**Background**

A rental firm lends equipment to robot laboratories, which record people doing household work to train robot hands. It needs a pair of wired data-capture gloves that measure how the hand moves and where it presses. The gloves pass from one wearer to the next, get knocked against furniture and are used with damp hands.

**Goals**

- Measure the pose of all five digits, and of the hand against the forearm.
- Measure touch at eleven places on each hand, up to 25 N at each.
- Let the wearer straighten the fingers and close them to a fist.
- Let the wrist flex 50°, extend 70°, and turn 25° toward the little finger and 15° toward the thumb.
- Let the cloth on the hand come out for washing without tools.
- Cost at most 2,500 dollars a pair in parts and assembly, at 100 pairs a year.

**Constraints**

- Hands of glove size 7 (EN 420), with wrists 160 to 175 mm round.
- At most 400 g a glove. Rigid parts end within 105 mm of the wrist's axis, up the forearm.
- Survive a 30 N knock on the pad of any digit, and a wrist pushing 10 N m against the end of its travel.
- Supply: 5 V over USB, 4 W for the pair. A snagged cable must let go below 20 N.
- The customers' cameras follow flat printed tags. Each forearm carries two of 34 mm square and four of 24 mm square, facing six ways.
- Indoor use, with sweat and splashes.
- The maker is a small machining and moulding shop. Press tools for metal don't pay at this volume, and it can't harden high-strength alloys after forming.

## Design

**What the glove has to follow**

Nothing needs driving: the wearer's hand moves every axis, so there is no motor to size, only friction to keep low. The hard part is measuring many different hands without setting the glove up afresh each time. Stretch sensors sewn into the knit would be light and cheap, but the knit shifts with each wearer and each wash, and the readings shift with it. I choose rigid links with angle sensors at their pivots.

If I strapped a link to each finger bone, every pivot would have to sit on the wearer's joint. Instead, only a thimble is fast to the finger. Three parallel pivots give it any place and angle in the finger's plane, and the middle pivot rises or sinks to suit the bone lengths. A fourth pivot behind the knuckle follows the spread. The thimble also swivels on its lug, unmeasured. Four fingers with four pivots, five for the thumb and two for the wrist make 23 measured angles a hand.

The chains could start on a plate on the back of the hand, which would leave the palm free for a fist. But the thumb's first axis and the pads on the heel of the hand need a rigid piece in the palm anyway. Two plates would shift against each other through the cloth, and that shift would enter every thumb-to-finger reading. So one palm frame carries all the digits, the palm pads and the wrist. The price is closing range.

**A knock on a fingertip**

Each finger's first link is a flat plate beside the finger, 13.8 mm from the thimble's middle. A finger's worst case is a 30 N sideways knock with the spread on its stop. On the middle finger the pad's centre is 91 mm ahead of the root pin, and the plate's neck, 4.4 by 3.04 mm, starts 5.4 mm ahead of it. That gives 30 × 85.6 = 2,570 N mm on a section modulus of 6.8 mm³, or 380 MPa. 6061-T6 yields at about 240 to 276 MPa, so the links are 7075-T6, at about 500.

The same knock loads the root pin's two bushes as a couple: 30 × 91 / 5.9 = 463 N each. On a bore 3 mm wide and 2.5 long that is 62 MPa, about where acetal yields, so these pivots run in phosphor bronze. A 2 mm pin would see some 840 MPa in bending; the 3 mm pin sees 250. At the fingertip the lever is only about 36 mm, or 41 on the thumb, and the bought acetal bushes of the 2 mm pins see 37 to 42 MPa. But those pins themselves see 330 to 390 MPa, and annealed 303 stainless yields at about 240. All the pins need cold-drawn bar or a stronger steel, still to be chosen.

All the digits' measured pivots share one pattern. A tongue about 3 mm thick runs in a 3.6 mm slot, and the pin is pressed into the tongue. The pin's head carries a 3 mm magnet, 1.65 mm from a small board with a magnetic angle chip. A potentiometer would add drag and a wearing contact. Shoulders on the tongue meet the fork's floor as end stops.

**The wrist, and the cuff that holds it**

The tags ask for six flat faces, so the cuff is a six-sided clamshell, 84 mm wide and 74 high. It starts 24 mm behind the wrist's axis and is 55 long, and the tab for the cable adds 12: 91 mm of the 105 allowed.

A U-shaped bracket on the cuff and a U-shaped yoke under the wrist make a gimbal. Its stops stand at 55° of flexion, 80° of extension, and 31° and 18° of turn. In flexion the yoke lands on the bracket 19.9 mm behind the axis, so 10 N m becomes 503 N there and 252 N at each pivot. That again calls for 7075-T6. Bending the hard alloy this tightly uses up most of its stretch, and the shop can't harden it after bending. Both pieces are therefore milled from plate. Most of the block goes to chips, but at 100 pairs no forming tool is needed.

**Touch without loading the links**

Each pad is a silicone cushion with small magnets over three-axis Hall chips, so it feels sideways force as well as pressure; a pressure film would give pressure only. The eleven are five fingertips, the ball of the thumb, three finger roots and two on the heel of the hand. A fingertip's push goes through the thimble into the finger, not into the chain. The pad on the ball of the thumb is the exception: its carrier stands on the thumb's first link, which takes part of the push. The finger-root pads ride on elastic ring straps, with their faces 22.2 mm under the bone so that a handle meets them before the links. The little finger is too short for one.

**What a hundred pairs a year allow**

- Link plates are laser-cut and reamed, which needs no press tool. Each fits either hand.
- Forks, yokes and blocks are milled.
- Palm frames, thimbles and pad carriers are powder-printed PA12. Their curved pockets would need a mould for every variant. Their seats get 0.25 mm of play a side, and the metal blocks are bedded in epoxy.
- The cuff halves are moulded ABS. Right and left use the same moulds in different colours, so each mould makes 200 a year. The cover, with its sideways socket, is printed.
- The encoder lids number 46 a pair, 4,600 a year, and justify a PA6 mould.

**Wires that cross moving joints**

One elastic ribbon runs to each digit, and fine leads with slack loops cross the pivots. A digit's boards are soldered, tested and varnished as one harness with one plug, so no one solders inside a finished glove. A hand's sensors draw 23 × 10 + 6 × 7 + 5 × 5 = 297 mA. With the controller I allow 0.4 A at 5 V, or 2 W a glove. The main cable ends in a magnetic coupling, chosen to let go at 10 N.

**Building and cleaning it**

The chains are pinned and wired on the bench, then screwed to the palm frame from the little finger to the index, followed by the palm pads, the thumb and the gimbal. The gimbal goes into the lower cuff, the knit is drawn in, and the upper cuff, with the ribbons plugged in under its cover, is pinned on. For washing, the wearer opens the cuff, undoes the palm straps, peels the tapes and draws the knit out.

**Check against the brief**

- Pose and eleven touch places: met. Reading to 25 N: to be tested.
- Straight fingers: met. The index's first link leans back 21° against a stop at 35°; the little finger's leans back about 36° against its own stop at 50°.
- Fist: missed. I estimate that the thimbles land on the pads of the fingers and the palm at about 65% of a fist. This is what the palm frame costs. A full fist needs the finger chains on the back of the hand and flatter pads, a new layout that brings back the shift between two plates. Is 65% enough for the laboratories' recordings?
- Wrist travel: flexion, extension and the turn toward the little finger are met on each axis alone. The turn toward the thumb is missed: the stop allows 18°, but I estimate that the yoke starts to press on the ball of the thumb at about 11°, short of the 15°. The yoke must be reshaped there to clear the thumb, then tested. Combined, the travel is missed in one corner: from about 45° of flexion with 10° or more toward the thumb, the thumb's pad meets the cuff. The cuff must move up the forearm until it clears; 105 − 91 = 14 mm are free, and whether they are enough at 50° and 15° is to be checked.
- Washing: met for the knit, missed for the back band, palm straps and ring straps. They are cloth too, but are sewn to each other or to the ribbons, and the finger-root pads are glued to their ring straps; those seams and bonds must become fastenings that open by hand. The foam liner touches the forearm behind it and is glued in, so it is replaced.
- Cost: not costed; parts and assembly are to be priced against the 2,500 dollars. Shared cuff moulds, laser-cut plates, printed nylon and links that fit either hand serve it.
- Fit: met for girth. The links are set out for one size 7 hand, so other finger lengths are to be tried on. Bores of 20 and 24 mm take an 18 mm finger and a 22 mm thumb in their knit. The liner's opening is 156 mm round, and a 175 mm wrist squeezes its 6 mm foam to about 3.
- Mass: estimated at 330 to 365 g a glove, to be weighed.
- Forearm length: met, 91 mm; moving the cuff may take it up to the full 105.
- 30 N knock: missed at the thumb's base block, and at the pins if their steel is annealed; elsewhere to be tested. With the thumb's opposition on its stop, a neck of 4.4 mm on its first yoke would see about 30 × 107 / 6.6 = 490 MPa, which leaves no margin to its yield. The neck is therefore as broad as the fork behind it, 6.4 mm, and sees 30 × 107 / 9.6 = 334 MPa. One screw and epoxy hold the base block. Its seat in the palm frame ends 2 mm ahead of the screw, so if the epoxy gives, the knock pulls there with up to 30 × 121 / 2 = 1,800 N. A second screw beside the first would take half of that at best, and would break into the pocket of the ring finger's encoder. The block needs a longer seat with its screws further apart, and room for it in the palm frame is to be worked out.
- 10 N m at the wrist: missed for want of margin, and to be tested once that is mended. I estimate a spot near yield at the bracket's notch, and only 10.8 N m for the joint between palm frame and gimbal. The pin of the turn sees some 270 MPa, so it needs the harder steel too. The bracket must be thicker round the notch. That joint needs stronger screws with steel under their heads, and a seat broadened toward the little finger, clear of the thumb's yoke; the sizes are to be worked out, and cost some mass.
- Supply: not shown. The controller's share is an allowance, and with it the pair uses the whole 4 W; the hub's draw is to be worked out from its parts. Cable release: met by the coupling's rating, 10 N for a straight pull. The cable leaves the cuff sideways, so a snag that pulls along the forearm could jam a plug with a deep nose. The coupling's nose is 0.8 mm deep, and it tips off over its 10 mm rim at 10 × 5 / 15 = 3.3 N on the end of its boot. Whether it also drops off in brisk work is to be tested. It sits on the tab, since on a tail of cable it would hang beyond the 105 mm.
- Tags: met, two of 34 mm and four of 24 mm, one on each face.
- Sweat and splashes: to be tested. Boards are varnished and lid slots sealed with silicone, but the pivots and the coupling have no seals.

Three more points stay open. With the thumb opposed past about 70° and its spread at −7° or less, its root lid meets the block under the heel of the hand; one of them must be cut back. The palm pads stand proud, so the hand can't lie flat on a table: do the recordings need that? And the epoxy makes changing a whole finger chain bench work, which a rental firm will notice: can it spare a glove for that long?

The model that follows has none of the changes that are still to be worked out. I hold back its release for the pins' steel, the thumb's block and lid, the straps' seams and bonds, the sums of power and cost, and the wrist's strength and travel; the fist and the two questions above wait for the buyer's answer.

design.py (build123d, millimetres) builds the pieces and their assembly, and ends with product, the parts list, where each made piece names the folder of its shop programs. Its other words: bodies: what moves as one, the first standing still; joins: how the copies of a body hold; joints: a tree, each at 0 in the pose drawn; stops: copies that meet at the end of a range; cables: drawn only; order: each copy with the way it comes from, and how far; show: about six seconds of the product at work; stands: false if it is held, hung or bolted down; mounted: what a wall, door or bench holds; prop: only held or worked on; slings: cloth or cord fast to two bodies; bends: pressed aside as the other moves; limbs: a latch, tab or flap that bends as part of its piece; yearly: how many are made in a year; spec: the ratings, loads, sizes and flows of such a product; drives: what moves each axis; tools: tool points with their payload. Part 1 of 4:

FILE: design.py
"""A pair of data-capture gloves: 23 measured pivots and 11 touch pads a hand, and a clamshell cuff with the hub and the tracking tags.

Nothing is driven. Frames of a hand: x toward the fingertips, z out of the back of the hand, +y the thumb's side of the right glove.
Frames of a pivot: z along the pin, the fork's root toward -x. Frames of a digit's link: x along it, y toward the nail.
"""

import math
from bisect import bisect
from functools import cache
from itertools import accumulate, pairwise

from build123d import *


# ---- The pivot that the 42 measured axes of the digits share
PIN_D, PIN_PRESS, LEAD_IN = 2, 0.02, 0.3
TONGUE, SLOT, CHEEK = 3, 3.6, 3.2
EYE_R, FLOOR, FORK_ROOT = 4.5, 4, 8.8
SPIGOT_D, SPIGOT_Z = 7.2, 3.6
NECK, NECK_X, TONGUE_R, SHOULDER = 2.2, 5.4, 3.7, (0.8, 3)
BUSH_D, BUSH_L, BUSH_FLANGE, BUSH_PLAY, BUSH_PRESS, FLANGE_T = 3.5, 1.9, 5, 0.08, 0.03, 0.6  # pressed in, the bore closes to 0.05 of play
ROOT_PIN_D, ROOT_SEAT, ROOT_FLANGE, BRONZE_PLAY = 3, 5, 6.2, 0.07  # the pivots in the palm and the middle ones run in bronze, and bear a knock of 30 N on a fingertip
HUB_RIM, HUB_Z, HUB_T, HEAD_D, HEAD_TOP = 0.6, 4.25, 0.2, 4.4, 5.85
PIN_END, LONG_PIN_END = 4.6, 7.4
MAGNET_D, MAGNET_T, MAGNET_POCKET = 3, 1, 3.1
KNOB_D, KNOB_L, KNOB_Z = 5, 3.4, 4.45
ENCODER_D, ENCODER_T, BOARD_T, ENCODER_Z = 7.1, 0.6, 0.8, 8.1
LID_LEDGE, LID_ROOM, LID_TOP, LID_DRAFT = 6.4, 9, 9.8, 0.1
LID_SCREW, LID_TAIL, LID_NOTCH, LID_PLAY, NOTCH_AT, NOTCH_DRAFT = 6.2, 2, 1.7, 0.1, 130, 3.5
SMALL, SMALL_CLEAR, SMALL_PILOT = 1.6, 1.8, 1.2  # M1.6 and 1.6 thread-forming screws
LARGE, LARGE_CLEAR, LARGE_CORE, LARGE_PILOT = 2, 2.2, 1.6, 1.5  # M2 and 2.0 thread-forming screws
HEAVY, HEAVY_CLEAR, HEAVY_L, HEAVY_HEAD = 2.5, 2.7, 12, 5  # the wrist's M2.5 screws
BLOCK_ROOT, BLOCK_SCREWS, YOKE = 12.6, [(-10.5, 0)], 14
BLOCK_STEP, SHEET, ROOT_L, ROOT_HALF, ROOT_SCREWS = 1.3, 3.04, 9.2, 6.8, [(-6.9, -4.5), (-6.9, 4.5)]
SPREAD_STOPS = ((ROOT_HALF / 2, ROOT_HALF), 3.3)  # where its shoulders begin and end, and its nose
PLAY = 0.25  # a side, in every seat and hole of a sintered nylon piece
LOOSE_CLEAR = LARGE + 2 * PLAY

# ---- Travel between the stops, as the angle of each tongue's neck in its fork
# A finger's chain meets no stop before the thimble lands on the pads of the finger or the palm, so the finger bears the load on its pad.
SPREAD, ROOT, MIDDLE, TIP, SWIVEL = (-20, 20), (-90, 35), (-45, 77), (-100, 72), 15
LITTLE_ROOT = (ROOT[0], 50)  # over the short finger the first link leans further back
THUMB_SPREAD, OPPOSITION, THUMB_ROOT, THUMB_MIDDLE, THUMB_END = (-16, 44), (-90, 0), (-40, 70), (-100, 5), (-50, 55)
FLEXION, EXTENSION, ULNAR, RADIAL, CUFF_OPEN = 55, 80, 31, 18, 92

# ---- The wearer's hand, EN 420 size 7 and 82 wide: the knuckles, and each finger's first two bones
FINGERS = ("index", "middle", "ring", "little")
KNUCKLES, INDEX_Y, FINGER_PITCH, KNUCKLE_Z = (78, 81, 78, 73), 33.5, 21, -0.8
BONES = dict(index=(39, 21), middle=(41, 24), ring=(39, 21), little=(31, 17))
FINGER_R, THUMB_R, LAST_JOINT, KNUCKLE_BEND, KNUCKLE_SPLAY = 9, 11, 6, (-20, 90), (-20, 20)

# ---- Links. A finger is fast to its chain by the thimble alone: root, middle and tip pivot give that any place and angle in the chain's plane,
# and the middle pivot rises or sinks to take up the difference in length. The chain spreads about a pin behind the knuckle, so the thimble swivels on its lug.
# Four angles give the thimble's place, and that gives the finger's pose; the swivel needs no encoder, since the finger points away from its knuckle.
FIRST, LONG_FIRST, LITTLE_FIRST, THUMB_FIRST, ELBOW = (50, 44), (55, 40), (47, 44), (38, -15), 60  # a first link's length and rise; its fork points ELBOW below that line, which lifts the post clear of a bent finger
SIDE, SIDE_W, THUMB_W, SIDE_R, SIDE_X = 13.8, 5, 7, 8, 10  # a first link lies SIDE from the thimble's middle, in the gap between two fingers
SIDE_IN = SIDE - SHEET / 2
SIDE_KNEES = {FIRST: [(39, 0)], LONG_FIRST: [(38, 0)], LITTLE_FIRST: [(35, 0)], THUMB_FIRST: []}  # it runs close under the web, which ends 18 ahead of the knuckle, and climbs beside the first bone
POST_W, POST_R, POST_PITCH, POST_THREAD, POST_DRILLED = 5.6, 2, 4.4, 4, 5.5  # the fork stands on a post, which two countersunk screws hold on the link
POST_MID = -FORK_ROOT - POST_W / 2
POST_SCREWS, SUNK_HEAD, SUNK_L = [(POST_MID, s * POST_PITCH / 2) for s in (-1, 1)], 3.8, 6
SECOND, BOW_L, BOW, BOW_R = 32, 17, 42, 8  # the second link is bent over the finger's middle joint: its two legs, the angle between them and its radius
BOW_END = Location(polar(-BOW_L, BOW), BOW)
SECOND_H, CLAMP_X, CLAMP_L, CLAMP_WALL = 5, 20.5, 5, 1
THUMB_SECOND, THUMB_CRANK, THUMB_BACK, CRANK_X, CRANK_W = 38, 11, 1.5, 8.5, 4  # the thumb's tip pivot lies on the thimble's shoulder, THUMB_BACK behind it
THENAR_SCREWS, THENAR_FOOT = [(12.5, 0), (18, 0)], (9.5, 5)
SWIVEL_X, LUG_END, LUG_Y, LUG_T, SADDLE = 13, 15.8, 1.3, 1.6, (5.5, 13.6, 1)  # the saddle on the hood: its rear end, its width, its depth under the lug
SWIVEL_D, SWIVEL_PLAY, SWIVEL_L, SWIVEL_COLLAR = 3.2, 0.06, 2.3, (5, 0.5)
BAR_X, BAR_W, BAR_T, BAR_END, BAR_SCREW, BAR_SEAT = 8, 5.2, 2.6, -10, 6, 14.9

# ---- Roots on the palm frame
ROOT_BACK, ROOT_DOWN = (11, 11, 11, 13.5), 15.5  # each root pivot from its knuckle
FAN, CANT = (2, -2, -6, -10), (7, 4, -1, -3)  # the chains part forward and downward, so that the thimbles lie side by side
SPLAY, SKEW = (3, -3, -9, -17), 3  # the fingers at rest; each bends in a plane SKEW off its chain's
THUMB_BASE, THUMB_LEAN = (40, -3, -29.5), 22
FRAME_BAR = [(34, -45), (39, -46), (41, -38), (49, -33), (54, -12), (54, -2), (57, 9), (57, 20), (55, 25), (55, 44), (49, 44), (42, 31), (39, 17), (35, 8), (33, -19), (34, -30)]
FRAME_TOP, FRAME_BOTTOM, FRAME_FLOOR, ROOT_SWING, COUNTERBORE = -5.5, -25.4, 1.9, 1.3, 4.5
HEEL_X, HEEL_W, HEEL_LIP, THUMB_POST, WEB_ROOM = (26, 35), 17, 3, (-14.5, -8.5), ((34, -14), (28, -21.5))  # beside the thumb the frame is thin from each y on, down to its z
THUMB_LIPS = ((3, 1.2), (-2, 5))  # the corner that the thumb's block sits in: how far forward each step of its wall reaches, and how high
EAR_Y, EAR_Z, EAR_BAR, EAR_SLOT, EAR_W, EAR_ROOT = 44, -9.5, 2.4, 1.6, 8, {1: 45, -1: 33}
PALM_AT, PALM_TILT, PALM_PADS = (40, -33, -31.5), 10, (-7.5, 7.5)  # the two pads on the heel of the hand stand proud of the fingers' roots, and face the grasp
PALM_SCREW, PALM_TENON, PALM_GRIP = (38.5, -22), (6, 6, 4), 8

# ---- Fingertips: radius of the bore, height of the pivot over it, half width, nose, depth
# The bores take a finger 18 and a thumb 22 across in its knit; a foam pad under the hood holds a slimmer one down on the floor, SAG under the axis.
FINGER_TIP = dict(r=10, drop=16.1, half=12, nose=38, depth=13.6)
THUMB_TIP = dict(r=12, drop=16, half=14.5, nose=42, depth=15.6)
TIP_REAR, TIP_RELIEF, NOSE_L, FINGER_END, HOOD_END, HOOD_WALL, PAD_BACK = 3.5, 10, 21, 24, 11, 1.4, 17
RIB, HOOD_EAR = (11, 0.9, 1.6), (6.6, 14.6, 1.9)
SAG, GRIP_X, GRIP_L, GRIP_T, GRIP_ARC = FINGER_TIP["r"] - FINGER_R, 14, 14, 3, 40  # also cut from 5 thick foam

# ---- Touch pads
CHIP_PITCH, CHIP_ROOM, CHIP_ROOF = 4.6, 4, 0.6
TOUCH = dict(length=15, width=11, chips=(-CHIP_PITCH, 0, CHIP_PITCH), capacitors=[(k * CHIP_PITCH, 3.6) for k in (-1, 0, 1)])
SMALL_TOUCH = dict(length=10.5, width=7, chips=(-CHIP_PITCH / 2, CHIP_PITCH / 2), capacitors=[(0, -2.65), (0, 2.65)])
TOUCH_R, POCKET, SKIRT, SKIRT_SQUEEZE, BEAD = 2, 1.6, 1, 0.2, 0.3
SKIN_L, SKIN_W, SKIN_R, SKIN_H, SKIN_DRAFT = 14, 10.5, 3.75, 3.2, 2
PAD_MAGNET_D, PAD_MAGNET_Z = 2, 1.4  # one over each chip: 55 mT there, about 105 under 25 N
GROOVE_W, GROOVE_D = 1.6, 1
CARRIER_L, CARRIER_W, CARRIER_FACE, CARRIER_TOP = 11.4, 15, -19, -8  # the pad's face stands proud of the first link in every grasp
THENAR_CORNERS, THENAR_R, THENAR_T, THENAR_AT, THENAR_TILT = [(-25, 13), (16, 7.5), (4.5, -21.5)], 5, 7, (14, -12.5, 10), (24, 14, -68)
THENAR_GROOVE, THENAR_HOLE = 18.5, (-2.5, 10)

# ---- Cuff
CUFF_REAR, CUFF_FRONT, CUFF_HALF, CUFF_HIGH, CUFF_FLAT, CUFF_R, CUFF_CHAMFER = -71, -16, 42, 37, 32, 6, 0.6
CUFF_L, CUFF_MID = CUFF_FRONT - CUFF_REAR, (CUFF_FRONT + CUFF_REAR) / 2
FACET = math.degrees(math.atan2(CUFF_HIGH, CUFF_HALF - CUFF_FLAT))
WRIST_W, WRIST_H, WRIST_R, LINER_T, LINER_GAP, SEAM = 66, 48, 20, 6, 0.5, 0.15  # this liner grips a girth of 156 to 180; it is also cut from 10 and 3 thick foam
LARGE_TAG, SMALL_TAG, TAG_T = 34, 24, 0.3
HINGE_Y, KNUCKLE_R, KNUCKLE_L, HINGE_PLAY, HINGE_PIN, HINGE_SEAT = -39, 2.9, 28, 0.5, 50, 2.1  # the bores are drilled after moulding
LATCH_X, LATCH_W, LATCH_T, LATCH_L, LATCH_CATCH, LATCH_LIFT = -63.5, 10, 2.2, 16, 1.3, 6
COVER_Z, COVER_SCREWS = 34, [(x, y) for x in (-67, -33) for y in (-22.5, 22.5)]
DRAFT, BORE_DRAFT, CUFF_WALL, CUFF_RIB, CUFF_RIBS, BOSS_D = 0.6, 4, 2.2, 1.2, (-57, -44, -36, -28), 5  # the halves are cored out between ribs, under the liner
HEEL_ROOM = (2.7, 7)  # a step in the rim lets the heel block by at full flexion: its depth and half width
TAB_L, TAB_W, TAB_H, TAB_Y, TAB_WALL, TAB_ROOM, CAP_T = 12, 13, 12, 11, 2, 9.6, 1.2
TAB_RIB = [(-69.2, -65.1), (-19, 19), (27.5, COVER_Z)]  # leads a tug on the cable from the tab to the cover's rear screws
TAB_PLAN, REAR_CORES = (TAB_RIB[:2], ((CUFF_REAR - 1, TAB_RIB[0][1] - 1), (TAB_Y - TAB_W / 2, TAB_Y + TAB_W / 2))), ((-30, -25.5), (25.5, 30))
SOCKET_D, SOCKET_FLATS, SOCKET_L, SOCKET_FLANGE, NUT_D, NUT_T = 7, 6.3, 7.5, 1, 9, 2  # the magnetic coupling's barrel, M7 x 0.5
MAIN_NOSE, MAIN_GRIP, BOOT = (5, 0.8), (10, 7), (5.4, 8)  # diameter and length; the nose is short, so that the coupling tips off
SOCKET_X, SOCKET_Z, SOCKET_LEAD_Y = CUFF_REAR - TAB_L / 2 - 0.4, CUFF_HIGH - TAB_H / 2, 9
HUB_X, HUB_HALF, HUB_BOARD_Z, HUB_BOARD_T, BAY_FLOOR = (-63, -20), 29.6, 27.7, 1.6, 25.5
HUB_SCREWS, GRIP_MARKS = [(-59, -24), (-59, 24)], [(-22.5, y) for y in (-3, 0, 3)]
PLUG_W, PLUG_H, PLUG_L, PLUG_GRIP, PLUG_PITCH, PLUG_Z = 10.4, 3.2, 9, 4, 11.8, 30.9
PLUG_WALL, PLUG_KEY, END_SCREW = 3.5, [(-2.6, -1), (0.5, 4.5), (0.2, PLUG_H / 2)], 2.5
CLIP_L, CLIP_W, CLIP_Z, CLIP_JAW, CLIP_SCREW = 10, 4.6, (-3.8, 1.6), 2, (7.2, 7.4)
WRIST_SOCKET_X, WRIST_LEAD_Y, WRIST_LEAD_Z, LAMP_X, LAMP_Z, LAMP_D = -24.6, -26.5, 22.5, -40, 30.3, 1.6

# ---- Wrist gimbal, milled from 7075 plate. Its stop in extension lies beyond a wrist's reach; the others bear a wrist's 10 N m
WRIST_X = 8
WRIST_PIN_D, WRIST_SEAT, WRIST_FLANGE, WRIST_BUSH_L = 4.5, 6, 7, 3.7
WRIST_EYE, WRIST_FLOOR, WRIST_SLOT, WRIST_CHEEK = 5.5, 7.8, 5.4, 5.8
WRIST_RISE, WRIST_TONGUE_R = WRIST_CHEEK - CHEEK, WRIST_FLOOR - 0.3
BEND_ROOT, BEND_STEP, BEND_TILT, BEND_SCREWS = 14.5, 3, 24, [(-11.5, -2.75), (-11.5, 2.75)]  # its root points up, out of the yoke's way
HEEL_ROOT, HEEL_T, HEEL_SCREWS = 14.5, 5.4, [(-11.8, -2.75), (-11.8, 2.75)]
HEEL_TOE, HEEL_TOE_W = 16.5, 3  # the root tapers to a toe; the thumb's yoke swings past it, and its lid under it
COLLAR_T, WRIST_PIN_L, JOURNAL_PLAY, GIMBAL_PIN_END = 2.6, 8.6, 0.1, PIN_END + 2 * WRIST_RISE
BRACKET_T, BRACKET_HALF, BRACKET_DEEP, BRACKET_R, BRACKET_X = 3.42, WRIST_W / 2, WRIST_H / 2, 19, (-18, -5)
BRACKET_TOP, BRACKET_TAB, BRACKET_SCREWS = 5.5, [(-18, 14.5), (-33, 11), (-55, 5.5)], [(x, s * y) for x, y in ((-36, 7), (-52, 3)) for s in (-1, 1)]
BRACKET_POST, BRACKET_NOTCH = (-15, 11), (-19, 12.4)  # the leg under the bend block; the notch lets the turn encoder by as the wrist flexes
BRACKET_FILLET, STOP_FILLET = 5, 1.3  # inside corners: at the bracket's tab and notch, and beside the yoke's stop arms
GIMBAL_Y = BRACKET_HALF + BRACKET_T + WRIST_CHEEK
GIMBAL_T, GIMBAL_DEEP, GIMBAL_R, GIMBAL_KNEE, TURN_X, STOP_ARM = 4.76, 32, 24, 42, 17, 12
GIMBAL_HEEL = (BRACKET_DEEP + BRACKET_T - GIMBAL_DEEP * math.cos(math.radians(FLEXION))) / math.sin(math.radians(FLEXION))  # this edge lands under the bracket
GIMBAL_BAND = {0: (-3.5, 8.5), GIMBAL_KNEE: (0.5, 13), 68: (8.2, 19), 90: (GIMBAL_HEEL, 24)}  # rear and front edge round each bend: the band stays behind the ball of the thumb until it is under it
TURN_Z = -GIMBAL_DEEP - GIMBAL_T / 2

# ---- Textiles. Rows of the hand: x, half width, y of its middle, underside, back, fullness below, slant of the section
KNIT, CLOTH, STITCH, RIBBON_W, RIBBON_T = 0.8, 0.8, 0.15, 10.5, 1
HAND_ROWS = [(12, 29, 0, -18, 19, 2.5, 0), (18, 31.5, 1, -17, 18.5, 2.6, 0), (25, 35, 3, -14.5, 17.6, 3, 0), (32, 38.5, 4, -12.2, 17, 3.6, 0), (39, 40.5, 2.5, -11.5, 17, 4, 0),
             (48, 41, 2, -11.3, 17, 4, 0), (58, 41, 2, -10.4, 17, 4, 0), (66, 41, 2, -9, 16.8, 4, 0.03), (72, 40.5, 2, -8, 15.4, 4, 0.08), (76.5, 39.5, 2, -7, 12.8, 3.6, 0.11),
             (79.5, 37.5, 2, -5, 9, 3, 0.13), (81, 34, 2, -2, 4.5, 2.5, 0.14)]
HAND_Y, HAND_MID, HAND_BACK, HAND_CROWN, BACK_FULLNESS = 2, 1, 17, 170, 2.5
BAND_X, BAND_W, BAND_CROWN, BAND_R, BAND_BEND, BAND_END = 47, 30, 7, 20, 27, 4.5
LANES = (17, 5, -7, -19)
PALM_STRAP_X, PALM_STRAP_W, PALM_STRAP_R, PALM_STRAP_TAIL = {1: 53, -1: 46}, 10, 12, 12  # on the thumb's side it lies ahead of the web
STRAP_W, STRAP_X, STRAP_R, CARRIER_X = 10, dict(index=25, middle=25, ring=25, little=17), 4.5, 26.5
KEEPER_X, KEEPER_W, KEEPER_HALF, KEEPER_R = 9.5, 8, 6.6, 2.5
RIBBON_Y = EYE_R + RIBBON_T / 2 + 0.6

# ---- Leads from board to board; the main cables, in each cuff's frame
LEAD, LEAD_PAD, MAIN_CABLE = 0.8, 1.8, 4.5
MAIN_WAY = {"right": [(-85, 44, 17), (-100, 45, -10), (-118, 25, -45), (-120, -17, -60), (-99, -77, -70), (-92, -131, -75), (-110, -174, -75)], "left": [(-87, 46, 25), (-112, 46, 10), (-165, 36, 0)]}

# ---- What the gloves work on
PLATE_D, PLATE_T, PLATE_WELL, SPONGE, SCOURER = 250, 3, 17, (90, 58, 30), 6

HAND = {"right": 1, "left": -1}
WRIST = {"right": Pos(-127, 94, 134.5) * Rot(57, 13, -45), "left": Pos(2, 225, 142.6) * Rot(-106, 52, 65)}
CUFF = {side: at * Pos(-WRIST_X, 0) for side, at in WRIST.items()}
POSE = {
    "right": dict(wrist=(-29, -20), index=(1, -5, 46, 2), middle=(-3, -12, 64, 8), ring=(-7, 50, 79, 2), little=(-14, 55, 87, 2), thumb=(-7, 27, -28, 62, -24)),
    "left": dict(wrist=(-14, -12), index=(3, 14, 53, 2), middle=(-2, 35, 40, 2), ring=(-5, 39, 51, 6), little=(-12, 39, 56, 4), thumb=(-7, 25, -24, 31, 0)),
}
AXES = dict(wrist=("bend", "turn"), finger=("spread", "root", "middle", "tip", "swivel", "splay", "knuckle"), thumb=("spread", "opposition", "root", "middle", "tip"))
OPEN = dict(index=(14, 0, 10, 5), middle=(3, 0, 10, 5), ring=(-7, 0, 10, 5), little=(-19, 0, 10, 5), thumb=(-4, 24, -42, 14, -15))
CLEAR = dict(spread=(85, 40, 0, -15), root=(0, 20, 0, 60), middle=(5, 0, -25, 75), tip=(0, 20, 0, 40), swivel=(0, 20, 0, 10), splay=(-28, 30, 10, 60), knuckle=(-27, 20, 0, 0))  # root, middle and tip pivot, and knuckle
THUMB_CLEAR = dict(spread=(0, 55, -15, 0, -18), opposition=(6, 30, -38, -4, -15), root=(2, 40, 0, 0, -28), middle=(3, 66, -58, 20, -25), tip=(-5, 35, -50, 32, 0))
ASIDE, CURLED = ((0, -5, -12, -27), (19, 13, 6, 0)), (5, 70, 15)  # the splay of each finger that makes room, away from the thumb or toward it
PLATE = Pos(-1, 44, 46.6) * Rot(16, -13, 15)
DISH_OUT, DISH_AWAY, WIPE, STROKE = (-0.55, -0.8, -0.22), 350, (1, 1, 0), 24
SPONGE_AT = PLATE * Pos(-17, 22, -PLATE_WELL) * Rot(0, 0, -22)

LOW, HIGH = (Align.CENTER, Align.CENTER, Align.MIN), (Align.CENTER, Align.CENTER, Align.MAX)
FLIP = Rot(180, 0, 0)


def polar(r, angle):
    return Vector(r * math.cos(math.radians(angle)), r * math.sin(math.radians(angle)))


def span(x, y, z):
    """A block between two values on each axis."""
    return Solid.make_box(x[1] - x[0], y[1] - y[0], z[1] - z[0], Plane((x[0], y[0], z[0])))


def drafted(x, y, z, draft=DRAFT):
    """The same block, narrowing from the first z to the second."""
    plan = Pos(sum(x) / 2, sum(y) / 2, z[0]) * Face.make_rect(x[1] - x[0], y[1] - y[0])
    return extrude(plan, z[1] - z[0], taper=draft, mode=Mode.PRIVATE)


def bearing(vector):
    return math.degrees(math.atan2(vector.Y, vector.X))


def corner(a, b, across):
    """The angle between the sides a and b of a triangle."""
    return math.degrees(math.acos((a * a + b * b - across * across) / (2 * a * b)))


def spot(frame, *xyz):
    return (frame * Pos(*xyz)).position


def way(frame, *xyz):
    return (spot(frame, *xyz) - frame.position).normalized()


# ---------------------------------------------------------------- Pivot

def shoulders(travel, wide, nose):
    """Round a tongue whose neck points along +x: the two stop flats that meet the fork's floor, and the nose between them."""
    upper, lower = 180 - travel[1], 180 - travel[0]
    return [*(polar(FLOOR, upper) + polar(t, upper - 90) for t in wide[::-1]), polar(nose, (upper + lower) / 2), *(polar(FLOOR, lower) + polar(t, lower + 90) for t in wide)]


def tongue(travel, reach, stops=(SHOULDER, TONGUE_R), neck=NECK):
    a, b, nose, c, d = shoulders(travel, *stops)
    with BuildSketch() as outline:
        with BuildLine():
            Polyline(c, d, (NECK_X, -neck), (reach, -neck), (reach, neck), (NECK_X, neck), a, b)
            ThreePointArc(b, nose, c)
        make_face()
    return outline.sketch


def bore(d, half):
    """A reamed hole through a thickness of twice half, with a lead-in at each mouth."""
    with BuildPart() as tool:
        with BuildSketch(Plane.XZ):
            Polygon((0, -half), (d / 2 + LEAD_IN, -half), (d / 2, LEAD_IN - half), (d / 2, half - LEAD_IN), (d / 2 + LEAD_IN, half), (0, half), align=None)
        revolve()
    return tool.part


@cache
def fork(seat, root=FORK_ROOT, eye=EYE_R, floor=FLOOR, slot=SLOT, rise=0):
    with BuildPart() as part:
        with BuildSketch():
            Circle(eye)
            Rectangle(root, 2 * eye, align=(Align.MAX, Align.CENTER))
        extrude(amount=CHEEK + rise, both=True)
        Cylinder(SPIGOT_D / 2, 2 * (SPIGOT_Z + rise))  # centres the lid
        add(span((-floor, eye), (-eye - 1, eye + 1), (-slot / 2, slot / 2)), mode=Mode.SUBTRACT)
        add(bore(seat, SPIGOT_Z + rise), mode=Mode.SUBTRACT)
        with Locations((-LID_SCREW, 0, rise)):
            Cylinder(SMALL / 2, 2 * CHEEK, mode=Mode.SUBTRACT)
    return part.part


def root_plan(play=0):
    with BuildSketch() as plan:
        with Locations((-FLOOR, 0)):
            Rectangle(ROOT_L - FLOOR + play, 2 * (ROOT_HALF + play), align=(Align.MAX, Align.CENTER))
        fillet(plan.vertices().group_by(Axis.X)[0], 2 + play)
    return plan.sketch


def make_root_block():
    """It is wider than its eye, so that the stops of the spread bear far from the pin."""
    with BuildPart() as part:
        with BuildSketch():
            add(root_plan())
            Polygon((-FLOOR, -ROOT_HALF), polar(EYE_R, -66), polar(EYE_R, 66), (-FLOOR, ROOT_HALF), align=None)
            Rectangle(2 * ROOT_L, SPIGOT_D + 0.4, mode=Mode.SUBTRACT)
        extrude(amount=CHEEK, both=True)
        Box(2 * FLOOR, 2 * ROOT_HALF, SLOT, mode=Mode.SUBTRACT)
        add(fork(ROOT_SEAT, ROOT_L))
        with Locations(*ROOT_SCREWS):
            Hole(LARGE / 2)
    return part.part


def make_base_block():
    """The fork of the thumb's first axis: a corner of the palm frame keys its root, and a screw passes through it, with its head on a step. Its encoder lies on the other side, in the palm frame."""
    with BuildPart() as part:
        add(fork(ROOT_SEAT, BLOCK_ROOT))
        add(span((-BLOCK_ROOT, -LID_SCREW - LID_TAIL), (-EYE_R, EYE_R), (CHEEK - BLOCK_STEP, CHEEK)), mode=Mode.SUBTRACT)
        with Locations(*BLOCK_SCREWS):
            Hole(LARGE_CLEAR / 2)
    return part.part


def wrist_fork(root):
    return fork(WRIST_SEAT, root, WRIST_EYE, WRIST_FLOOR, WRIST_SLOT, WRIST_RISE)


def make_bend_block():
    """Its screws pass through it into the wrist bracket, with their heads on a step."""
    with BuildPart() as part:
        add(wrist_fork(BEND_ROOT))
        add(span((-BEND_ROOT, -LID_SCREW - LID_TAIL - 0.6), (-WRIST_EYE, WRIST_EYE), (WRIST_CHEEK - BEND_STEP, WRIST_CHEEK)), mode=Mode.SUBTRACT)
        with Locations(*BEND_SCREWS):
            Hole(HEAVY_CLEAR / 2)
    return part.part


def make_heel_block():
    """The fork of the wrist's turn; its root is screwed under the palm frame, which bears on its toe when the wrist is flexed against the stop."""
    with BuildPart() as part:
        add(wrist_fork(HEEL_ROOT))
        with BuildSketch(Plane.XY.offset(WRIST_CHEEK)):
            Polygon((-HEEL_ROOT, -WRIST_EYE), (-HEEL_ROOT, WRIST_EYE), (-HEEL_TOE, HEEL_TOE_W / 2), (-HEEL_TOE, -HEEL_TOE_W / 2), align=None)
        extrude(amount=-HEEL_T)
        with Locations(*[(x, y, WRIST_CHEEK - HEEL_T) for x, y in HEEL_SCREWS]):
            Hole(HEAVY / 2)
            Cylinder(HEAVY_CLEAR / 2, 2 * WRIST_CHEEK, align=HIGH, mode=Mode.SUBTRACT)
    return part.part


def make_yoke(travel, *stops, neck=NECK):
    with BuildPart() as part:
        extrude(tongue(travel, NECK_X + 1, *stops, neck=neck), amount=TONGUE / 2, both=True)
        with Locations(Pos(YOKE, 0) * Rot(90, 0, 0)):
            add(fork(ROOT_SEAT, YOKE - NECK_X))
        add(bore(ROOT_PIN_D - PIN_PRESS, TONGUE / 2), mode=Mode.SUBTRACT)
    return part.part


def make_finger_yoke():
    return make_yoke(SPREAD, SPREAD_STOPS)


def make_opposition_yoke():
    return make_yoke(OPPOSITION)


def make_thumb_yoke():
    """Its neck is as broad as the fork behind it, and bears a knock on the thumb with the opposition on its stop."""
    return make_yoke(THUMB_SPREAD, neck=CHEEK)


def make_pivot_pin(end=PIN_END, d=PIN_D):
    hub = d / 2 + HUB_RIM
    head = max(HEAD_D / 2, hub)
    with BuildPart() as part:
        with BuildSketch(Plane.XZ):
            Polygon((0, -end), (d / 2 - LEAD_IN, -end), (d / 2, LEAD_IN - end), (d / 2, HUB_Z), (hub, HUB_Z), (hub, HEAD_TOP), (0, HEAD_TOP), align=None)
        revolve()
        with Locations((0, 0, HEAD_TOP)):
            Cylinder(head, HEAD_TOP - HUB_Z - HUB_T, align=HIGH)
            Cylinder(MAGNET_POCKET / 2, MAGNET_T, align=HIGH, mode=Mode.SUBTRACT)
    return part.part


def make_tip_pin():
    return make_pivot_pin(LONG_PIN_END)


def make_root_pin():
    return make_pivot_pin(d=ROOT_PIN_D)


def make_gimbal_pin():
    return make_pivot_pin(GIMBAL_PIN_END, WRIST_PIN_D)


def make_journal(d, length, collar, screw):
    """A hollow pin with a collar, which a screw clamps endwise."""
    with BuildPart() as part:
        Cylinder(d / 2, length, align=HIGH)
        Cylinder(collar[0] / 2, collar[1], align=HIGH)
        Hole((screw + JOURNAL_PLAY) / 2)
    return part.part


WRIST_JOURNAL = (WRIST_PIN_D, WRIST_PIN_L, (WRIST_FLANGE, COLLAR_T), HEAVY)
SWIVEL_JOURNAL = (SWIVEL_D - SWIVEL_PLAY, SWIVEL_L, SWIVEL_COLLAR, LARGE)


def make_knob():
    with BuildPart() as part:
        Cylinder(KNOB_D / 2, KNOB_L)
        chamfer(part.edges().filter_by(GeomType.CIRCLE), LEAD_IN)
        add(bore(PIN_D - PIN_PRESS, KNOB_L / 2), mode=Mode.SUBTRACT)
    return part.part


def lid_room():
    """Slips over the fork's spigot; the board lies against a ledge, and the parts on its back beyond that. Two slots, open to the mouth, take a board that is already wired."""
    with BuildPart() as room:
        for turn in (NOTCH_AT, -NOTCH_AT):
            with BuildSketch(Plane.YZ.rotated((0, 0, turn))):
                with Locations((0, CHEEK)):
                    Trapezoid(LID_NOTCH, LID_ROOM - CHEEK, 90 - NOTCH_DRAFT, align=(Align.CENTER, Align.MIN))
            extrude(amount=EYE_R + 1)
        with Locations((0, 0, CHEEK)):
            Cone(EYE_R + 1, EYE_R, LID_ROOM - CHEEK, align=LOW, mode=Mode.INTERSECT)
            Cone(SPIGOT_D / 2 + LID_PLAY, ENCODER_D / 2 + LID_PLAY, ENCODER_Z - CHEEK, align=LOW)
            Cylinder(LID_LEDGE / 2, LID_ROOM - CHEEK, align=LOW)
    return room.part


def make_encoder_lid():
    with BuildPart() as part:
        with BuildSketch(Plane.XY.offset(CHEEK)):
            with Locations((-LID_SCREW + LID_TAIL, 0)):
                SlotOverall(4 * LID_TAIL, 2 * LID_TAIL)
        extrude(amount=LID_TAIL)
        with Locations((0, 0, CHEEK)):
            Cone(EYE_R, EYE_R - LID_DRAFT, LID_TOP - CHEEK, align=LOW)
        chamfer(part.edges().sort_by(Axis.Z)[-1], 0.4)
        add(lid_room(), mode=Mode.SUBTRACT)
        with Locations((-LID_SCREW, 0)):
            Hole(SMALL_CLEAR / 2)
    return part.part


def make_encoder_board():
    with BuildPart() as part:
        Cylinder(ENCODER_D / 2, ENCODER_T, align=LOW)
    return part.part


def make_flanged(d, length, flange, hole):
    with BuildPart() as part:
        Cylinder(d / 2, length, align=HIGH)
        Cylinder(flange / 2, FLANGE_T, align=LOW)
        Hole(hole / 2)
    return part.part


def make_bush():
    return make_flanged(BUSH_D + BUSH_PRESS, BUSH_L, BUSH_FLANGE, PIN_D + BUSH_PLAY)


def make_bronze_bush(seat, length, flange, pin):
    with BuildPart() as part:
        add(make_flanged(seat + PIN_PRESS, length, flange, pin + BRONZE_PLAY))
        chamfer(part.faces().sort_by(Axis.Z)[0].outer_wire().edges(), LEAD_IN)
    return part.part


ROOT_BUSH, WRIST_BUSH = (ROOT_SEAT, BUSH_L, ROOT_FLANGE, ROOT_PIN_D), (WRIST_SEAT, WRIST_BUSH_L, WRIST_FLANGE, WRIST_PIN_D)


def make_magnet(d):
    with BuildPart() as part:
        Cylinder(d / 2, MAGNET_T, align=LOW)
        chamfer(part.edges().filter_by(GeomType.CIRCLE), 0.15)
    return part.part


def make_screw(d, length, head, high, point=0):
    """Cross-recessed pan head; a thread-forming screw has a point."""
    with BuildPart() as part:
        with BuildSketch(Plane.XZ):
            Polygon((0, -length), (0.1 * d if point else 0.38 * d, -length), (d / 2, (point or 0.12 * d) - length), (d / 2, 0), (head / 2, 0), (head / 2, 0.5 * high), (0.32 * head, high), (0, high), align=None)
        revolve()
        with Locations((0, 0, high)):
            for turn in (0, 90):
                Box(0.5 * head, 0.12 * head, high, rotation=(0, 0, turn), mode=Mode.SUBTRACT)
    return part.part


def make_sunk_screw():
    with BuildPart() as part:
        with BuildSketch(Plane.XZ):
            Polygon((0, -SUNK_L), (LARGE_CORE / 2, -SUNK_L), (LARGE / 2, 0.2 - SUNK_L), (LARGE / 2, (LARGE - SUNK_HEAD) / 2), (SUNK_HEAD / 2, 0), (0, 0), align=None)
        revolve()
        for turn in (0, 90):
            Box(0.5 * SUNK_HEAD, 0.12 * SUNK_HEAD, 1.2, rotation=(0, 0, turn), mode=Mode.SUBTRACT)
    return part.part


# ---------------------------------------------------------------- Links of the digits

def first_size(digit):
    return dict(middle=LONG_FIRST, little=LITTLE_FIRST, thumb=THUMB_FIRST).get(digit, FIRST)


def root_travel(size):
    return {LITTLE_FIRST: LITTLE_ROOT, THUMB_FIRST: THUMB_ROOT}.get(size, ROOT)


def fork_place(size):
    return Location(polar(*size), size[1] - ELBOW)


def side_line(size):
    """The middle line of a first link, from its tongue to the post of its fork."""
    post = spot(fork_place(size), POST_MID, -EYE_R / 2)
    if not SIDE_KNEES[size]:
        return Wire([Edge.make_line((SIDE_X, 0), post)])
    with BuildLine(mode=Mode.PRIVATE) as line:
        FilletPolyline((SIDE_X, 0), *SIDE_KNEES[size], post, radius=SIDE_R)
    return Wire(line.edges())


def stripe(line, width):
    with BuildSketch() as outline:
        if len(line.edges()) > 1:
            SlotArc(line, width)
        else:
            SlotCenterPoint(line @ 0.5, line @ 1, width)
    return outline.sketch


def post_plan():
    with BuildSketch() as plan:
        with Locations((POST_MID, 0)):
            Rectangle(POST_W, 2 * EYE_R)
        fillet(plan.vertices().group_by(Axis.X)[0], POST_R)  # the ribbon slides over this edge
    return plan.sketch


def first_link_outline(size):
    with BuildSketch() as outline:
        add(tongue(root_travel(size), SIDE_X))
        add(stripe(side_line(size), THUMB_W if size == THUMB_FIRST else SIDE_W))
        with Locations(fork_place(size) * Pos(POST_MID, 0)):
            RectangleRounded(POST_W, POST_PITCH + POST_W, POST_R)
    return outline.sketch


def make_first_link(size=FIRST):
    """A flat plate that starts in the palm and climbs beside its digit. It is countersunk on both faces, and so serves either hand."""
    with BuildPart() as part:
        extrude(first_link_outline(size), amount=SHEET / 2, both=True)
        Hole((ROOT_PIN_D - PIN_PRESS) / 2)
        with Locations(*[fork_place(size) * Location((x, y, s * SHEET / 2), (90 - 90 * s, 0, 0)) for x, y in POST_SCREWS for s in (-1, 1)]):
            CounterSinkHole(LARGE_CLEAR / 2, SUNK_HEAD / 2, SHEET, 90)
        if size == THUMB_FIRST:
            with Locations(*THENAR_SCREWS):
                Hole(SMALL_CLEAR / 2)
    return part.part


def make_link_fork():
    """The fork of a middle pivot, on top of its digit; its post reaches across to the first link."""
    with BuildPart() as part:
        add(fork(ROOT_SEAT))
        extrude(Pos(0, 0, -CHEEK) * post_plan(), amount=CHEEK + SIDE_IN)
        with Locations(*[(x, y, SIDE_IN) for x, y in POST_SCREWS]):
            Cylinder(LARGE / 2, POST_THREAD, align=HIGH, mode=Mode.SUBTRACT)
            Cylinder(LARGE_CORE / 2, POST_DRILLED, align=HIGH, mode=Mode.SUBTRACT)
    return part.part


def second_link_outline():
    with BuildLine(mode=Mode.PRIVATE) as line:
        FilletPolyline(spot(BOW_END, NECK_X + 2), (0, 0), (SECOND - NECK_X - 4, 0), radius=BOW_R)
    with BuildSketch() as outline:
        add(stripe(Wire(line.edges()), SECOND_H))
        for end, travel in ((BOW_END, MIDDLE), (Location((SECOND, 0), 180), TIP)):
            with Locations(end):
                add(tongue(travel, SIDE_X))
    return outline.sketch


def make_second_link():
    with BuildPart() as part:
        extrude(second_link_outline(), amount=SHEET / 2, both=True)
        with Locations(BOW_END):
            Hole((ROOT_PIN_D - PIN_PRESS) / 2)
        with Locations((SECOND, 0)):
            Hole((PIN_D - PIN_PRESS) / 2)
        with Locations((CLAMP_X, 0)):
            Hole(SMALL_CLEAR / 2)
    return part.part


def make_tip_lug():
    with BuildPart() as part:
        add(fork(BUSH_D))
        add(span((-LUG_END, -FORK_ROOT), (LUG_Y - LUG_T, LUG_Y), (-CHEEK, CHEEK)))
        with Locations(Location((-SWIVEL_X, 0), (90, 0, 0))):
            Hole(SWIVEL_D / 2)
    return part.part


def make_thumb_side_link():
    with BuildPart() as part:
        extrude(tongue(THUMB_MIDDLE, CRANK_X + CRANK_W), amount=TONGUE / 2, both=True)
        add(span((CRANK_X, CRANK_X + CRANK_W), (-NECK, NECK), (0, THUMB_CRANK)))
        add(span((CRANK_X, THUMB_SECOND - FORK_ROOT), (-NECK, NECK), (THUMB_CRANK - TONGUE / 2, THUMB_CRANK + TONGUE / 2)))
        with Locations((THUMB_SECOND, 0, THUMB_CRANK)):
            add(fork(BUSH_D))
        add(bore(ROOT_PIN_D - PIN_PRESS, TONGUE / 2), mode=Mode.SUBTRACT)
        with Locations((CLAMP_X, 0)):
            Hole(SMALL_CLEAR / 2)
    return part.part


LUG_X, LUG_SEAT = THUMB_BACK + BAR_X, BAR_SEAT - THUMB_TIP["drop"]


def make_thumb_lug():
    ends = (LUG_X - BAR_W / 2, LUG_X + BAR_W / 2)
    with BuildPart() as part:
        extrude(Pos(0, 0, THUMB_CRANK) * tongue(THUMB_END, ends[1]), amount=TONGUE / 2, both=True)
        add(span(ends, (LUG_SEAT, LUG_SEAT + BAR_T), (BAR_END, THUMB_CRANK + TONGUE / 2)))
        with Locations((0, 0, THUMB_CRANK)):
            add(bore(PIN_D - PIN_PRESS, TONGUE / 2), mode=Mode.SUBTRACT)
        with Locations(*[Location((LUG_X, 0, s * BAR_SCREW), (90, 0, 0)) for s in (-1, 1)]):
            Hole(SMALL_CLEAR / 2)
    return part.part


def ribbon_clamp(face, leg, seat):
    """Holds the ribbon's end on a second link: a leg against the link's side at face, and a ledge on its edge at seat. A screw draws the end against the roof."""
    half, top = PLUG_W / 2 + PLAY + CLAMP_WALL, RIBBON_Y + PLUG_H / 2 + CLAMP_WALL
    with BuildPart() as part:
        with BuildSketch(Plane.YZ.offset(-CLAMP_L / 2)):
            with Locations(((seat + top) / 2, 0)):
                RectangleRounded(top - seat, 2 * half, 1)
            with Locations(((seat - 2) / 2 + 0.5, face + leg / 2)):
                Rectangle(seat + 3, abs(leg))
            if face > half:
                with Locations((seat, half - 1)):
                    Rectangle(1.6, face + TONGUE + 1 - half, align=Align.MIN)
            with Locations((RIBBON_Y - PLAY, 0)):
                Rectangle(PLUG_H + 2 * PLAY, PLUG_W + 2 * PLAY, mode=Mode.SUBTRACT)
        extrude(amount=CLAMP_L)
        with Locations(Location((0, top, -END_SCREW), (90, 0, 0))):
            Cylinder(SMALL / 2 + PLAY, top - seat, align=LOW, mode=Mode.SUBTRACT)
        with Locations((0, 0, face)):
            Cylinder(SMALL_PILOT / 2, 2 * abs(leg), mode=Mode.SUBTRACT)
    return part.part


def make_ribbon_clamp():
    return ribbon_clamp(-SHEET / 2, -4.4, SECOND_H / 2)


def make_thumb_ribbon_clamp():
    return ribbon_clamp(THUMB_CRANK - TONGUE / 2, -5, NECK)


# ---------------------------------------------------------------- Fingertips and pads; x along the finger, z toward the nail

def boat(rear, half, nose, corner=0):
    with BuildSketch() as plan:
        with BuildLine():
            shoulder = nose - NOSE_L * half / 12
            Polyline((shoulder, half), (rear, half), (rear, -half), (shoulder, -half))
            Spline((shoulder, -half), (shoulder + 0.76 * (nose - shoulder), -0.66 * half), (nose, 0), (shoulder + 0.76 * (nose - shoulder), 0.66 * half), (shoulder, half), tangents=[(1, 0), (-1, 0)])
        make_face()
        if corner:
            fillet(plan.vertices().group_by(Axis.X)[0], corner)
    return plan.sketch


def finger_room(r, end):
    with BuildPart() as room:
        with BuildSketch():
            with BuildLine():
                Polyline((end, r), (0, r), (0, 0), (end + r, 0))
                RadiusArc((end + r, 0), (end, r), -r)
            make_face()
        revolve(axis=Axis.X)
    return room.part


def round_board(board, by=0):
    return RectangleRounded(board["length"] + 2 * by, board["width"] + 2 * by, TOUCH_R + by)


def board_pocket(groove, board=TOUCH):
    """Takes a touch board and the skirt of its skin below the face z = 0, and the lead in a groove behind them, along x."""
    with BuildPart() as pocket:
        for by, low, high in ((-BEAD, -POCKET, -POCKET / 2), (SKIRT_SQUEEZE, -POCKET / 2, 0)):  # the rim reaches over the skirt's bead
            with BuildSketch(Plane.XY.offset(low)):
                round_board(board, SKIRT - by)
            extrude(amount=high - low)
        Box(board["length"] / 2, board["width"] - 3, POCKET + GROOVE_D, align=HIGH)
        add(span(groove, (-GROOVE_W / 2, GROOVE_W / 2), (-POCKET - GROOVE_D, 0)))
    return pocket.part


def tip_pad(size):
    return Pos(size["nose"] - PAD_BACK, 0, -size["depth"]) * FLIP


def hood_ribs(size, play=0):
    return [span((TIP_REAR + 5 - play, TIP_REAR + 5 + RIB[0] + play), (y - RIB[1] / 2 - play, y + RIB[1] / 2 + play), (-RIB[2] - play, 0)) for y in ((size["r"] + RIB[1] / 2) * s for s in (-1, 1))]


def make_tip_shell(size=FINGER_TIP):
    r, half, nose, depth = size["r"], size["half"], size["nose"], size["depth"]
    with BuildPart() as part:
        loft([Pos(0, 0, -z * depth) * boat(TIP_REAR, half - inset, nose - 1.2 * inset) for z, inset in ((0, 0), (0.35, 0.1), (0.7, 0.9), (1, 2.4))])
        with BuildSketch(Plane.XZ):  # room for the crease of the last joint
            Polygon((TIP_REAR - 1, -1), (TIP_REAR - 1, -depth - 1), (TIP_RELIEF + 0.4, -depth - 1), align=None)
        extrude(amount=half + 1, both=True, mode=Mode.SUBTRACT)
        with BuildSketch():  # the pointed step in the nose
            Polygon((nose - 13, 1 - r), (nose - 5.5, -r / 2), (nose - 1.6, 0), (nose - 5.5, r / 2), (nose - 13, r - 1), align=None)
        extrude(amount=-1.2, mode=Mode.SUBTRACT)
        if size is THUMB_TIP:
            with Locations(HOOD_EAR[:2]):
                Cylinder(HOOD_EAR[2], 5.5, align=HIGH)
                Cylinder(SMALL_PILOT / 2, 4.6, align=HIGH, mode=Mode.SUBTRACT)
        add(finger_room(r, FINGER_END), mode=Mode.SUBTRACT)
        add(tip_pad(size) * board_pocket((-PAD_BACK - 8, 0)), mode=Mode.SUBTRACT)
        add(hood_ribs(size, PLAY), mode=Mode.SUBTRACT)
    return part.part


def make_thumb_shell():
    return make_tip_shell(THUMB_TIP)

def make_tip_hood(size=FINGER_TIP):
    r, half, end = size["r"], size["half"] - 0.6, size["nose"] - HOOD_END
    with BuildPart() as part:
        for at, wide, high in ((TIP_REAR, half, r + HOOD_WALL), (end - 11, half - 0.1, r + HOOD_WALL), (end, half - 0.6, r + HOOD_WALL - 0.4)):
            with BuildSketch(Plane.YZ.offset(at)):
                Ellipse(wide, high)
        loft()
        split(bisect_by=Plane.XY)
        with BuildSketch():  # the front edge sweeps back at the sides
            with Locations((end - half - 1, 0)):
                Circle(half + 0.9)
                Rectangle(end, 2 * half + 1.8, align=(Align.MAX, Align.CENTER))
        extrude(amount=2 * r, mode=Mode.INTERSECT)
        if size is FINGER_TIP:  # the lug swivels on a boss, and the root of its fork meets the saddle's cheeks
            (rear, wide, under), seat = SADDLE, size["drop"] - LUG_Y
            with BuildSketch(Plane.XY.offset(seat - under)):
                with Locations(((rear + LUG_END) / 2, 0)):
                    RectangleRounded(LUG_END - rear, wide, 1)
            extrude(amount=-r / 2 - 1.5)
            with Locations(*[Location((SWIVEL_X, 0), turn) for turn in (-SWIVEL, SWIVEL)]):
                add(span((-SWIVEL_X, -SWIVEL_D), (-CHEEK, CHEEK), (r + HOOD_WALL, seat)), mode=Mode.SUBTRACT)
            with Locations((SWIVEL_X, 0, seat)):
                Cylinder(SWIVEL_COLLAR[0] / 2, under, align=HIGH)
                Cylinder(LARGE_PILOT / 2, r, align=HIGH, mode=Mode.SUBTRACT)
        else:  # a seat for the lug's bar, and an ear for the screw into the shell
            with BuildSketch(Plane((BAR_X, 0, BAR_SEAT))):
                RectangleRounded(4.6, 2 * BAR_SCREW + 4.4, 1)
            extrude(amount=-r / 2 - 1.5)
            with Locations(*[(BAR_X, s * BAR_SCREW, BAR_SEAT) for s in (-1, 1)]):
                Cylinder(SMALL_PILOT / 2, r, align=HIGH, mode=Mode.SUBTRACT)
            with Locations((*HOOD_EAR[:2], CAP_T)):
                Cylinder(HOOD_EAR[2], CAP_T, align=HIGH)
                Cylinder(SMALL + 0.1, r, align=LOW, mode=Mode.SUBTRACT)
                Hole(SMALL_CLEAR / 2 + 0.1)
        add(finger_room(r, FINGER_END), mode=Mode.SUBTRACT)
        add(hood_ribs(size))
    return part.part


def make_thumb_hood():
    return make_tip_hood(THUMB_TIP)


def grip_line(size):
    return [0.25, (size["r"] - GRIP_T - 0.25, GRIP_ARC), 0.5]


def make_tip_liner(size=FINGER_TIP):
    return make_strip(grip_line(size), GRIP_L, GRIP_T)


def make_thumb_liner():
    return make_tip_liner(THUMB_TIP)


def pad_cushion():
    with BuildPart() as part:
        with BuildSketch():
            RectangleRounded(SKIN_L, SKIN_W, SKIN_R)
        extrude(amount=SKIN_H, taper=SKIN_DRAFT)
        fillet(part.edges().group_by(Axis.Z)[-1], 2.2)
    return part.part


def tip_cushion(size=FINGER_TIP):
    with BuildPart() as part:
        loft([Pos(0, 0, z * SKIN_H) * boat(TIP_RELIEF + 0.6 + PAD_BACK - size["nose"] + inset, size["half"] - 2.4 - inset, PAD_BACK - 2.9 - 1.2 * inset, 3) for z, inset in ((0, 0), (0.4, 0.8), (0.75, 2.1), (1, 3.8))])
    return part.part


def thenar_outline(inset=0):
    with BuildSketch() as outline:
        Polygon(*THENAR_CORNERS[::-1], align=None)
        fillet(outline.vertices(), THENAR_R)
        if inset:
            offset(amount=-inset)
    return outline.sketch


def thenar_cushion():
    with BuildPart() as part:
        extrude(thenar_outline(0.6), amount=SKIN_H, taper=SKIN_DRAFT)
        fillet(part.edges().group_by(Axis.Z)[-1], 1.5)
    return part.part


def make_skin(cushion, board=TOUCH):
    """Its beaded skirt holds the board, with a chip under each magnet. A channel clears the Hall chips until 25 N."""
    with BuildPart() as part:
        add(cushion)
        for by, high, mode in ((SKIRT, POCKET, Mode.ADD), (SKIRT + BEAD, POCKET / 2, Mode.ADD), (0, BOARD_T, Mode.SUBTRACT)):
            with BuildSketch(Plane.XY.offset(-POCKET)):
                round_board(board, by)
            extrude(amount=high, mode=mode)
        with BuildSketch(Plane.XY.offset(-POCKET)):
            RectangleRounded(2 * board["chips"][-1] + CHIP_ROOM, CHIP_ROOM, 0.5)
        extrude(amount=POCKET + CHIP_ROOF, mode=Mode.SUBTRACT)
        with BuildSketch(Plane.XY.offset(-POCKET)):  # room for the capacitors, whichever way round it goes on
            with Locations(*sorted({(x, s * y) for x, y in board["capacitors"] for s in (-1, 1)})):
                RectangleRounded(2.2, 1.4, 0.4)
        extrude(amount=POCKET, mode=Mode.SUBTRACT)
        with Locations(*[(x, 0) for x in board["chips"]]):
            Cylinder(PAD_MAGNET_D / 2, PAD_MAGNET_Z + MAGNET_T, align=LOW, mode=Mode.SUBTRACT)
    return part.part


def make_pad_skin():
    return make_skin(pad_cushion(), SMALL_TOUCH)


def make_tip_skin():
    return make_skin(tip_cushion())


def make_thumb_skin():
    return make_skin(tip_cushion(THUMB_TIP))


def make_thenar_skin_left():
    return make_skin(thenar_cushion())


def make_thenar_skin_right():
    return mirror(make_thenar_skin_left(), Plane.XZ)


def make_touch_board(board=TOUCH):
    with BuildPart() as part:
        with BuildSketch():
            round_board(board)
        extrude(amount=BOARD_T)
    return part.part


FINGER_PAD = Location(Plane((0, CARRIER_FACE, 0), (0, 0, 1), (0, -1, 0)))


def thenar_pad(s=-1):
    """On the thumb's first link."""
    (x, y, z), (roll, pitch, turn) = THENAR_AT, THENAR_TILT
    return Location((x, y, -s * z), (-s * roll, -s * pitch, turn)) * Rot(90 + 90 * s, 0, 0)


def palm_pad(s=1, along=0):
    x, y, z = PALM_AT
    return Location((x, s * (y + along), z), (180, PALM_TILT, s * 90))


def pad_seat():
    return RectangleRounded(CARRIER_W, CARRIER_L, SKIN_R)


def make_pad_carrier():
    """Rides on the finger in its ring strap, free of the links. The finger's axis is x."""
    with BuildPart() as part:
        with BuildSketch(Plane(FINGER_PAD)):
            pad_seat()
        extrude(amount=CARRIER_FACE - CARRIER_TOP)
        Cylinder(FINGER_R + CLOTH, 2 * CARRIER_L, rotation=(0, 90, 0), mode=Mode.SUBTRACT)
        add(FINGER_PAD * board_pocket((-SKIN_L, 0), SMALL_TOUCH), mode=Mode.SUBTRACT)
    return part.part


def make_thenar_carrier_left():
    """Lies on the ball of the thumb, and stands with a foot on the thumb's first link. It covers the thumb's two yokes, and the side link folds in under it."""
    (near, _), (far, _) = THENAR_SCREWS
    with BuildPart() as block:
        extrude(thenar_outline(), amount=THENAR_T, dir=(0, 0, -1))
        fillet(block.edges().group_by(Axis.Z)[0], 1)
    with BuildPart() as part:
        add(thenar_pad() * block.part)
        split(bisect_by=Plane.XY.offset(THUMB_CRANK + PIN_END + 2 * PLAY - SIDE))
        with BuildSketch(Plane(((near + far) / 2, 0, SHEET / 2))):
            RectangleRounded(*THENAR_FOOT, 2)
        extrude(amount=THENAR_AT[2])
        Cylinder(EYE_R + 1, 2 * (LID_TOP + 2 * PLAY), mode=Mode.SUBTRACT)
        add(thenar_pad() * board_pocket((-THENAR_GROOVE, 0)), mode=Mode.SUBTRACT)
        with Locations(thenar_pad() * Location((*THENAR_HOLE, -THENAR_T / 2), (90, 0, 0))):  # a small hole in the side wall
            Cylinder(0.75, 3, mode=Mode.SUBTRACT)
        with Locations(*[(x, y, SHEET / 2) for x, y in THENAR_SCREWS]):
            Cylinder(SMALL_PILOT / 2, 4.6, align=LOW, mode=Mode.SUBTRACT)
    return part.part


def make_thenar_carrier_right():
    return mirror(make_thenar_carrier_left(), Plane.XY)


def make_palm_carrier_right():
    """Covers the root of the little finger. It lies on the palm frame with a tenon, and leads a grasp's load into it past the chains."""
    with BuildPart() as part:
        with BuildSketch(Plane(palm_pad())):
            RectangleRounded(len(PALM_PADS) * CARRIER_W, CARRIER_L, SKIN_R)
        extrude(amount=-LID_TOP)
        split(bisect_by=Plane.XY.offset(FRAME_BOTTOM), keep=Keep.BOTTOM)
        with Locations((*PALM_SCREW, FRAME_BOTTOM + PALM_TENON[2])):
            Box(*PALM_TENON, align=HIGH)
            Cylinder(LARGE_PILOT / 2, PALM_TENON[2] + 2.4, align=HIGH, mode=Mode.SUBTRACT)
        with Locations(finger_base(3)):
            Cylinder(EYE_R + 2 * PLAY, LID_TOP + 2 * PLAY, align=HIGH, mode=Mode.SUBTRACT)
        add([palm_pad(1, along) * board_pocket((-SKIN_L, 0), SMALL_TOUCH) for along in PALM_PADS], mode=Mode.SUBTRACT)
    return part.part


def make_palm_carrier_left():
    return mirror(make_palm_carrier_right(), Plane.XZ)


# ---------------------------------------------------------------- Palm frame and wrist gimbal

def knuckle_place(k, s=1):
    return Pos(KNUCKLES[k], s * (INDEX_Y - k * FINGER_PITCH), KNUCKLE_Z)


def finger_base(k, s=1):
    """A finger's spread pivot lies behind the gap to the next finger."""
    return knuckle_place(k, s) * Location((0, -s * FINGER_PITCH / 2), s * FAN[k]) * Rot(s * CANT[k], 0, 0) * Pos(-ROOT_BACK[k] - YOKE, 0, -ROOT_DOWN)


def thumb_base(s=1):
    """The thumb's two yokes lie in the hollow of the hand, between the palm's pad and the thumb's."""
    x, y, z = THUMB_BASE
    lean = polar(s, THUMB_LEAN)
    return Location(Plane((x, s * y, z), (0, s, 0), (-lean.Y, 0, -lean.X)))


def bend_base(s=-1):
    """The encoder of the wrist's bend lies on the little finger's side."""
    return Location((0, -s * GIMBAL_Y, 0), (s * 90, 0, -s * BEND_TILT))


TURN_BASE = Location((TURN_X, 0, TURN_Z), 180)


@cache
def root_room(high):
    """Round a root block: its pocket, its lid and lead, the stops and the encoder that swing with its yoke, and its screws."""
    with BuildPart() as room:
        with BuildSketch(Plane.XY.offset(-CHEEK)):
            add(root_plan(PLAY))
            with Locations((-FLOOR - 2 * PLAY, 0)):
                Rectangle(YOKE, 2 * (ROOT_HALF + ROOT_SWING), align=(Align.MIN, Align.CENTER))
        extrude(amount=CHEEK + high)
        add(span((-LID_SCREW - LID_TAIL - PLAY, 0), (-EYE_R, EYE_R), (-2 * LID_TOP, -CHEEK - FRAME_FLOOR)))
        add(span((-LID_SCREW - LID_TAIL - PLAY, 0), (-LID_TAIL - PLAY, LID_TAIL + PLAY), (-LID_TOP, 0)))
        add(span((-EYE_R, YOKE), (-EYE_R - PLAY, EYE_R + PLAY), (-2 * LID_TOP, 0)))
        add(span((-EYE_R, YOKE), (0, EYE_R + 3 * LEAD), (-2 * LID_TOP, LEAD - ENCODER_Z)))
        add(span((EYE_R - 1, YOKE), (-ROOT_HALF - ROOT_SWING, ROOT_HALF + ROOT_SWING), (-EYE_R - PLAY, 0)))
        for turn in (0, SPREAD[1] / 2, SPREAD[1]):
            with Locations(Rot(0, 0, turn) * Location((YOKE, 0), (-90, 0, 0))):
                Cylinder(EYE_R + PLAY, LID_TOP + PLAY, align=LOW)
        with Locations(*[(x, y, -CHEEK - FRAME_FLOOR) for x, y in ROOT_SCREWS]):
            Cylinder(LOOSE_CLEAR / 2, 2 * CHEEK)
            Cylinder(COUNTERBORE / 2, 3 * LID_TOP, align=HIGH)
            Box(YOKE, COUNTERBORE, 3 * LID_TOP, align=(Align.MIN, Align.CENTER, Align.MAX))
    return room.part


def thumb_room():
    """Round the thumb's base block: its pocket, its lid and lead, the swing of its yoke, and its screw."""
    tail, half = -LID_SCREW - LID_TAIL - PLAY, EYE_R + PLAY
    with BuildPart() as room:
        add(span((-BLOCK_ROOT - PLAY, half), (-half, half), (-CHEEK, LID_TOP)))
        add(span((tail, 0), (-LID_TAIL - PLAY, half), (-LID_TOP, 0)))
        Cylinder(half, LID_TOP + PLAY, align=HIGH)
        add(span((-EYE_R, EYE_R), (0, EYE_R + 3 * LEAD), (-LID_ROOM, 0)))
        with Locations(*[Rot(0, 0, turn) for turn in (THUMB_SPREAD[0], sum(THUMB_SPREAD) / 2)]):
            add(span((EYE_R - 1, 2 * YOKE), (-PIN_END - PLAY, LID_TOP), (-half - 3 * PLAY, LID_TOP)))
        with Locations(*[(x, y, -CHEEK) for x, y in BLOCK_SCREWS]):
            Cylinder(LARGE_PILOT / 2, 5.6, align=HIGH)
    return room.part
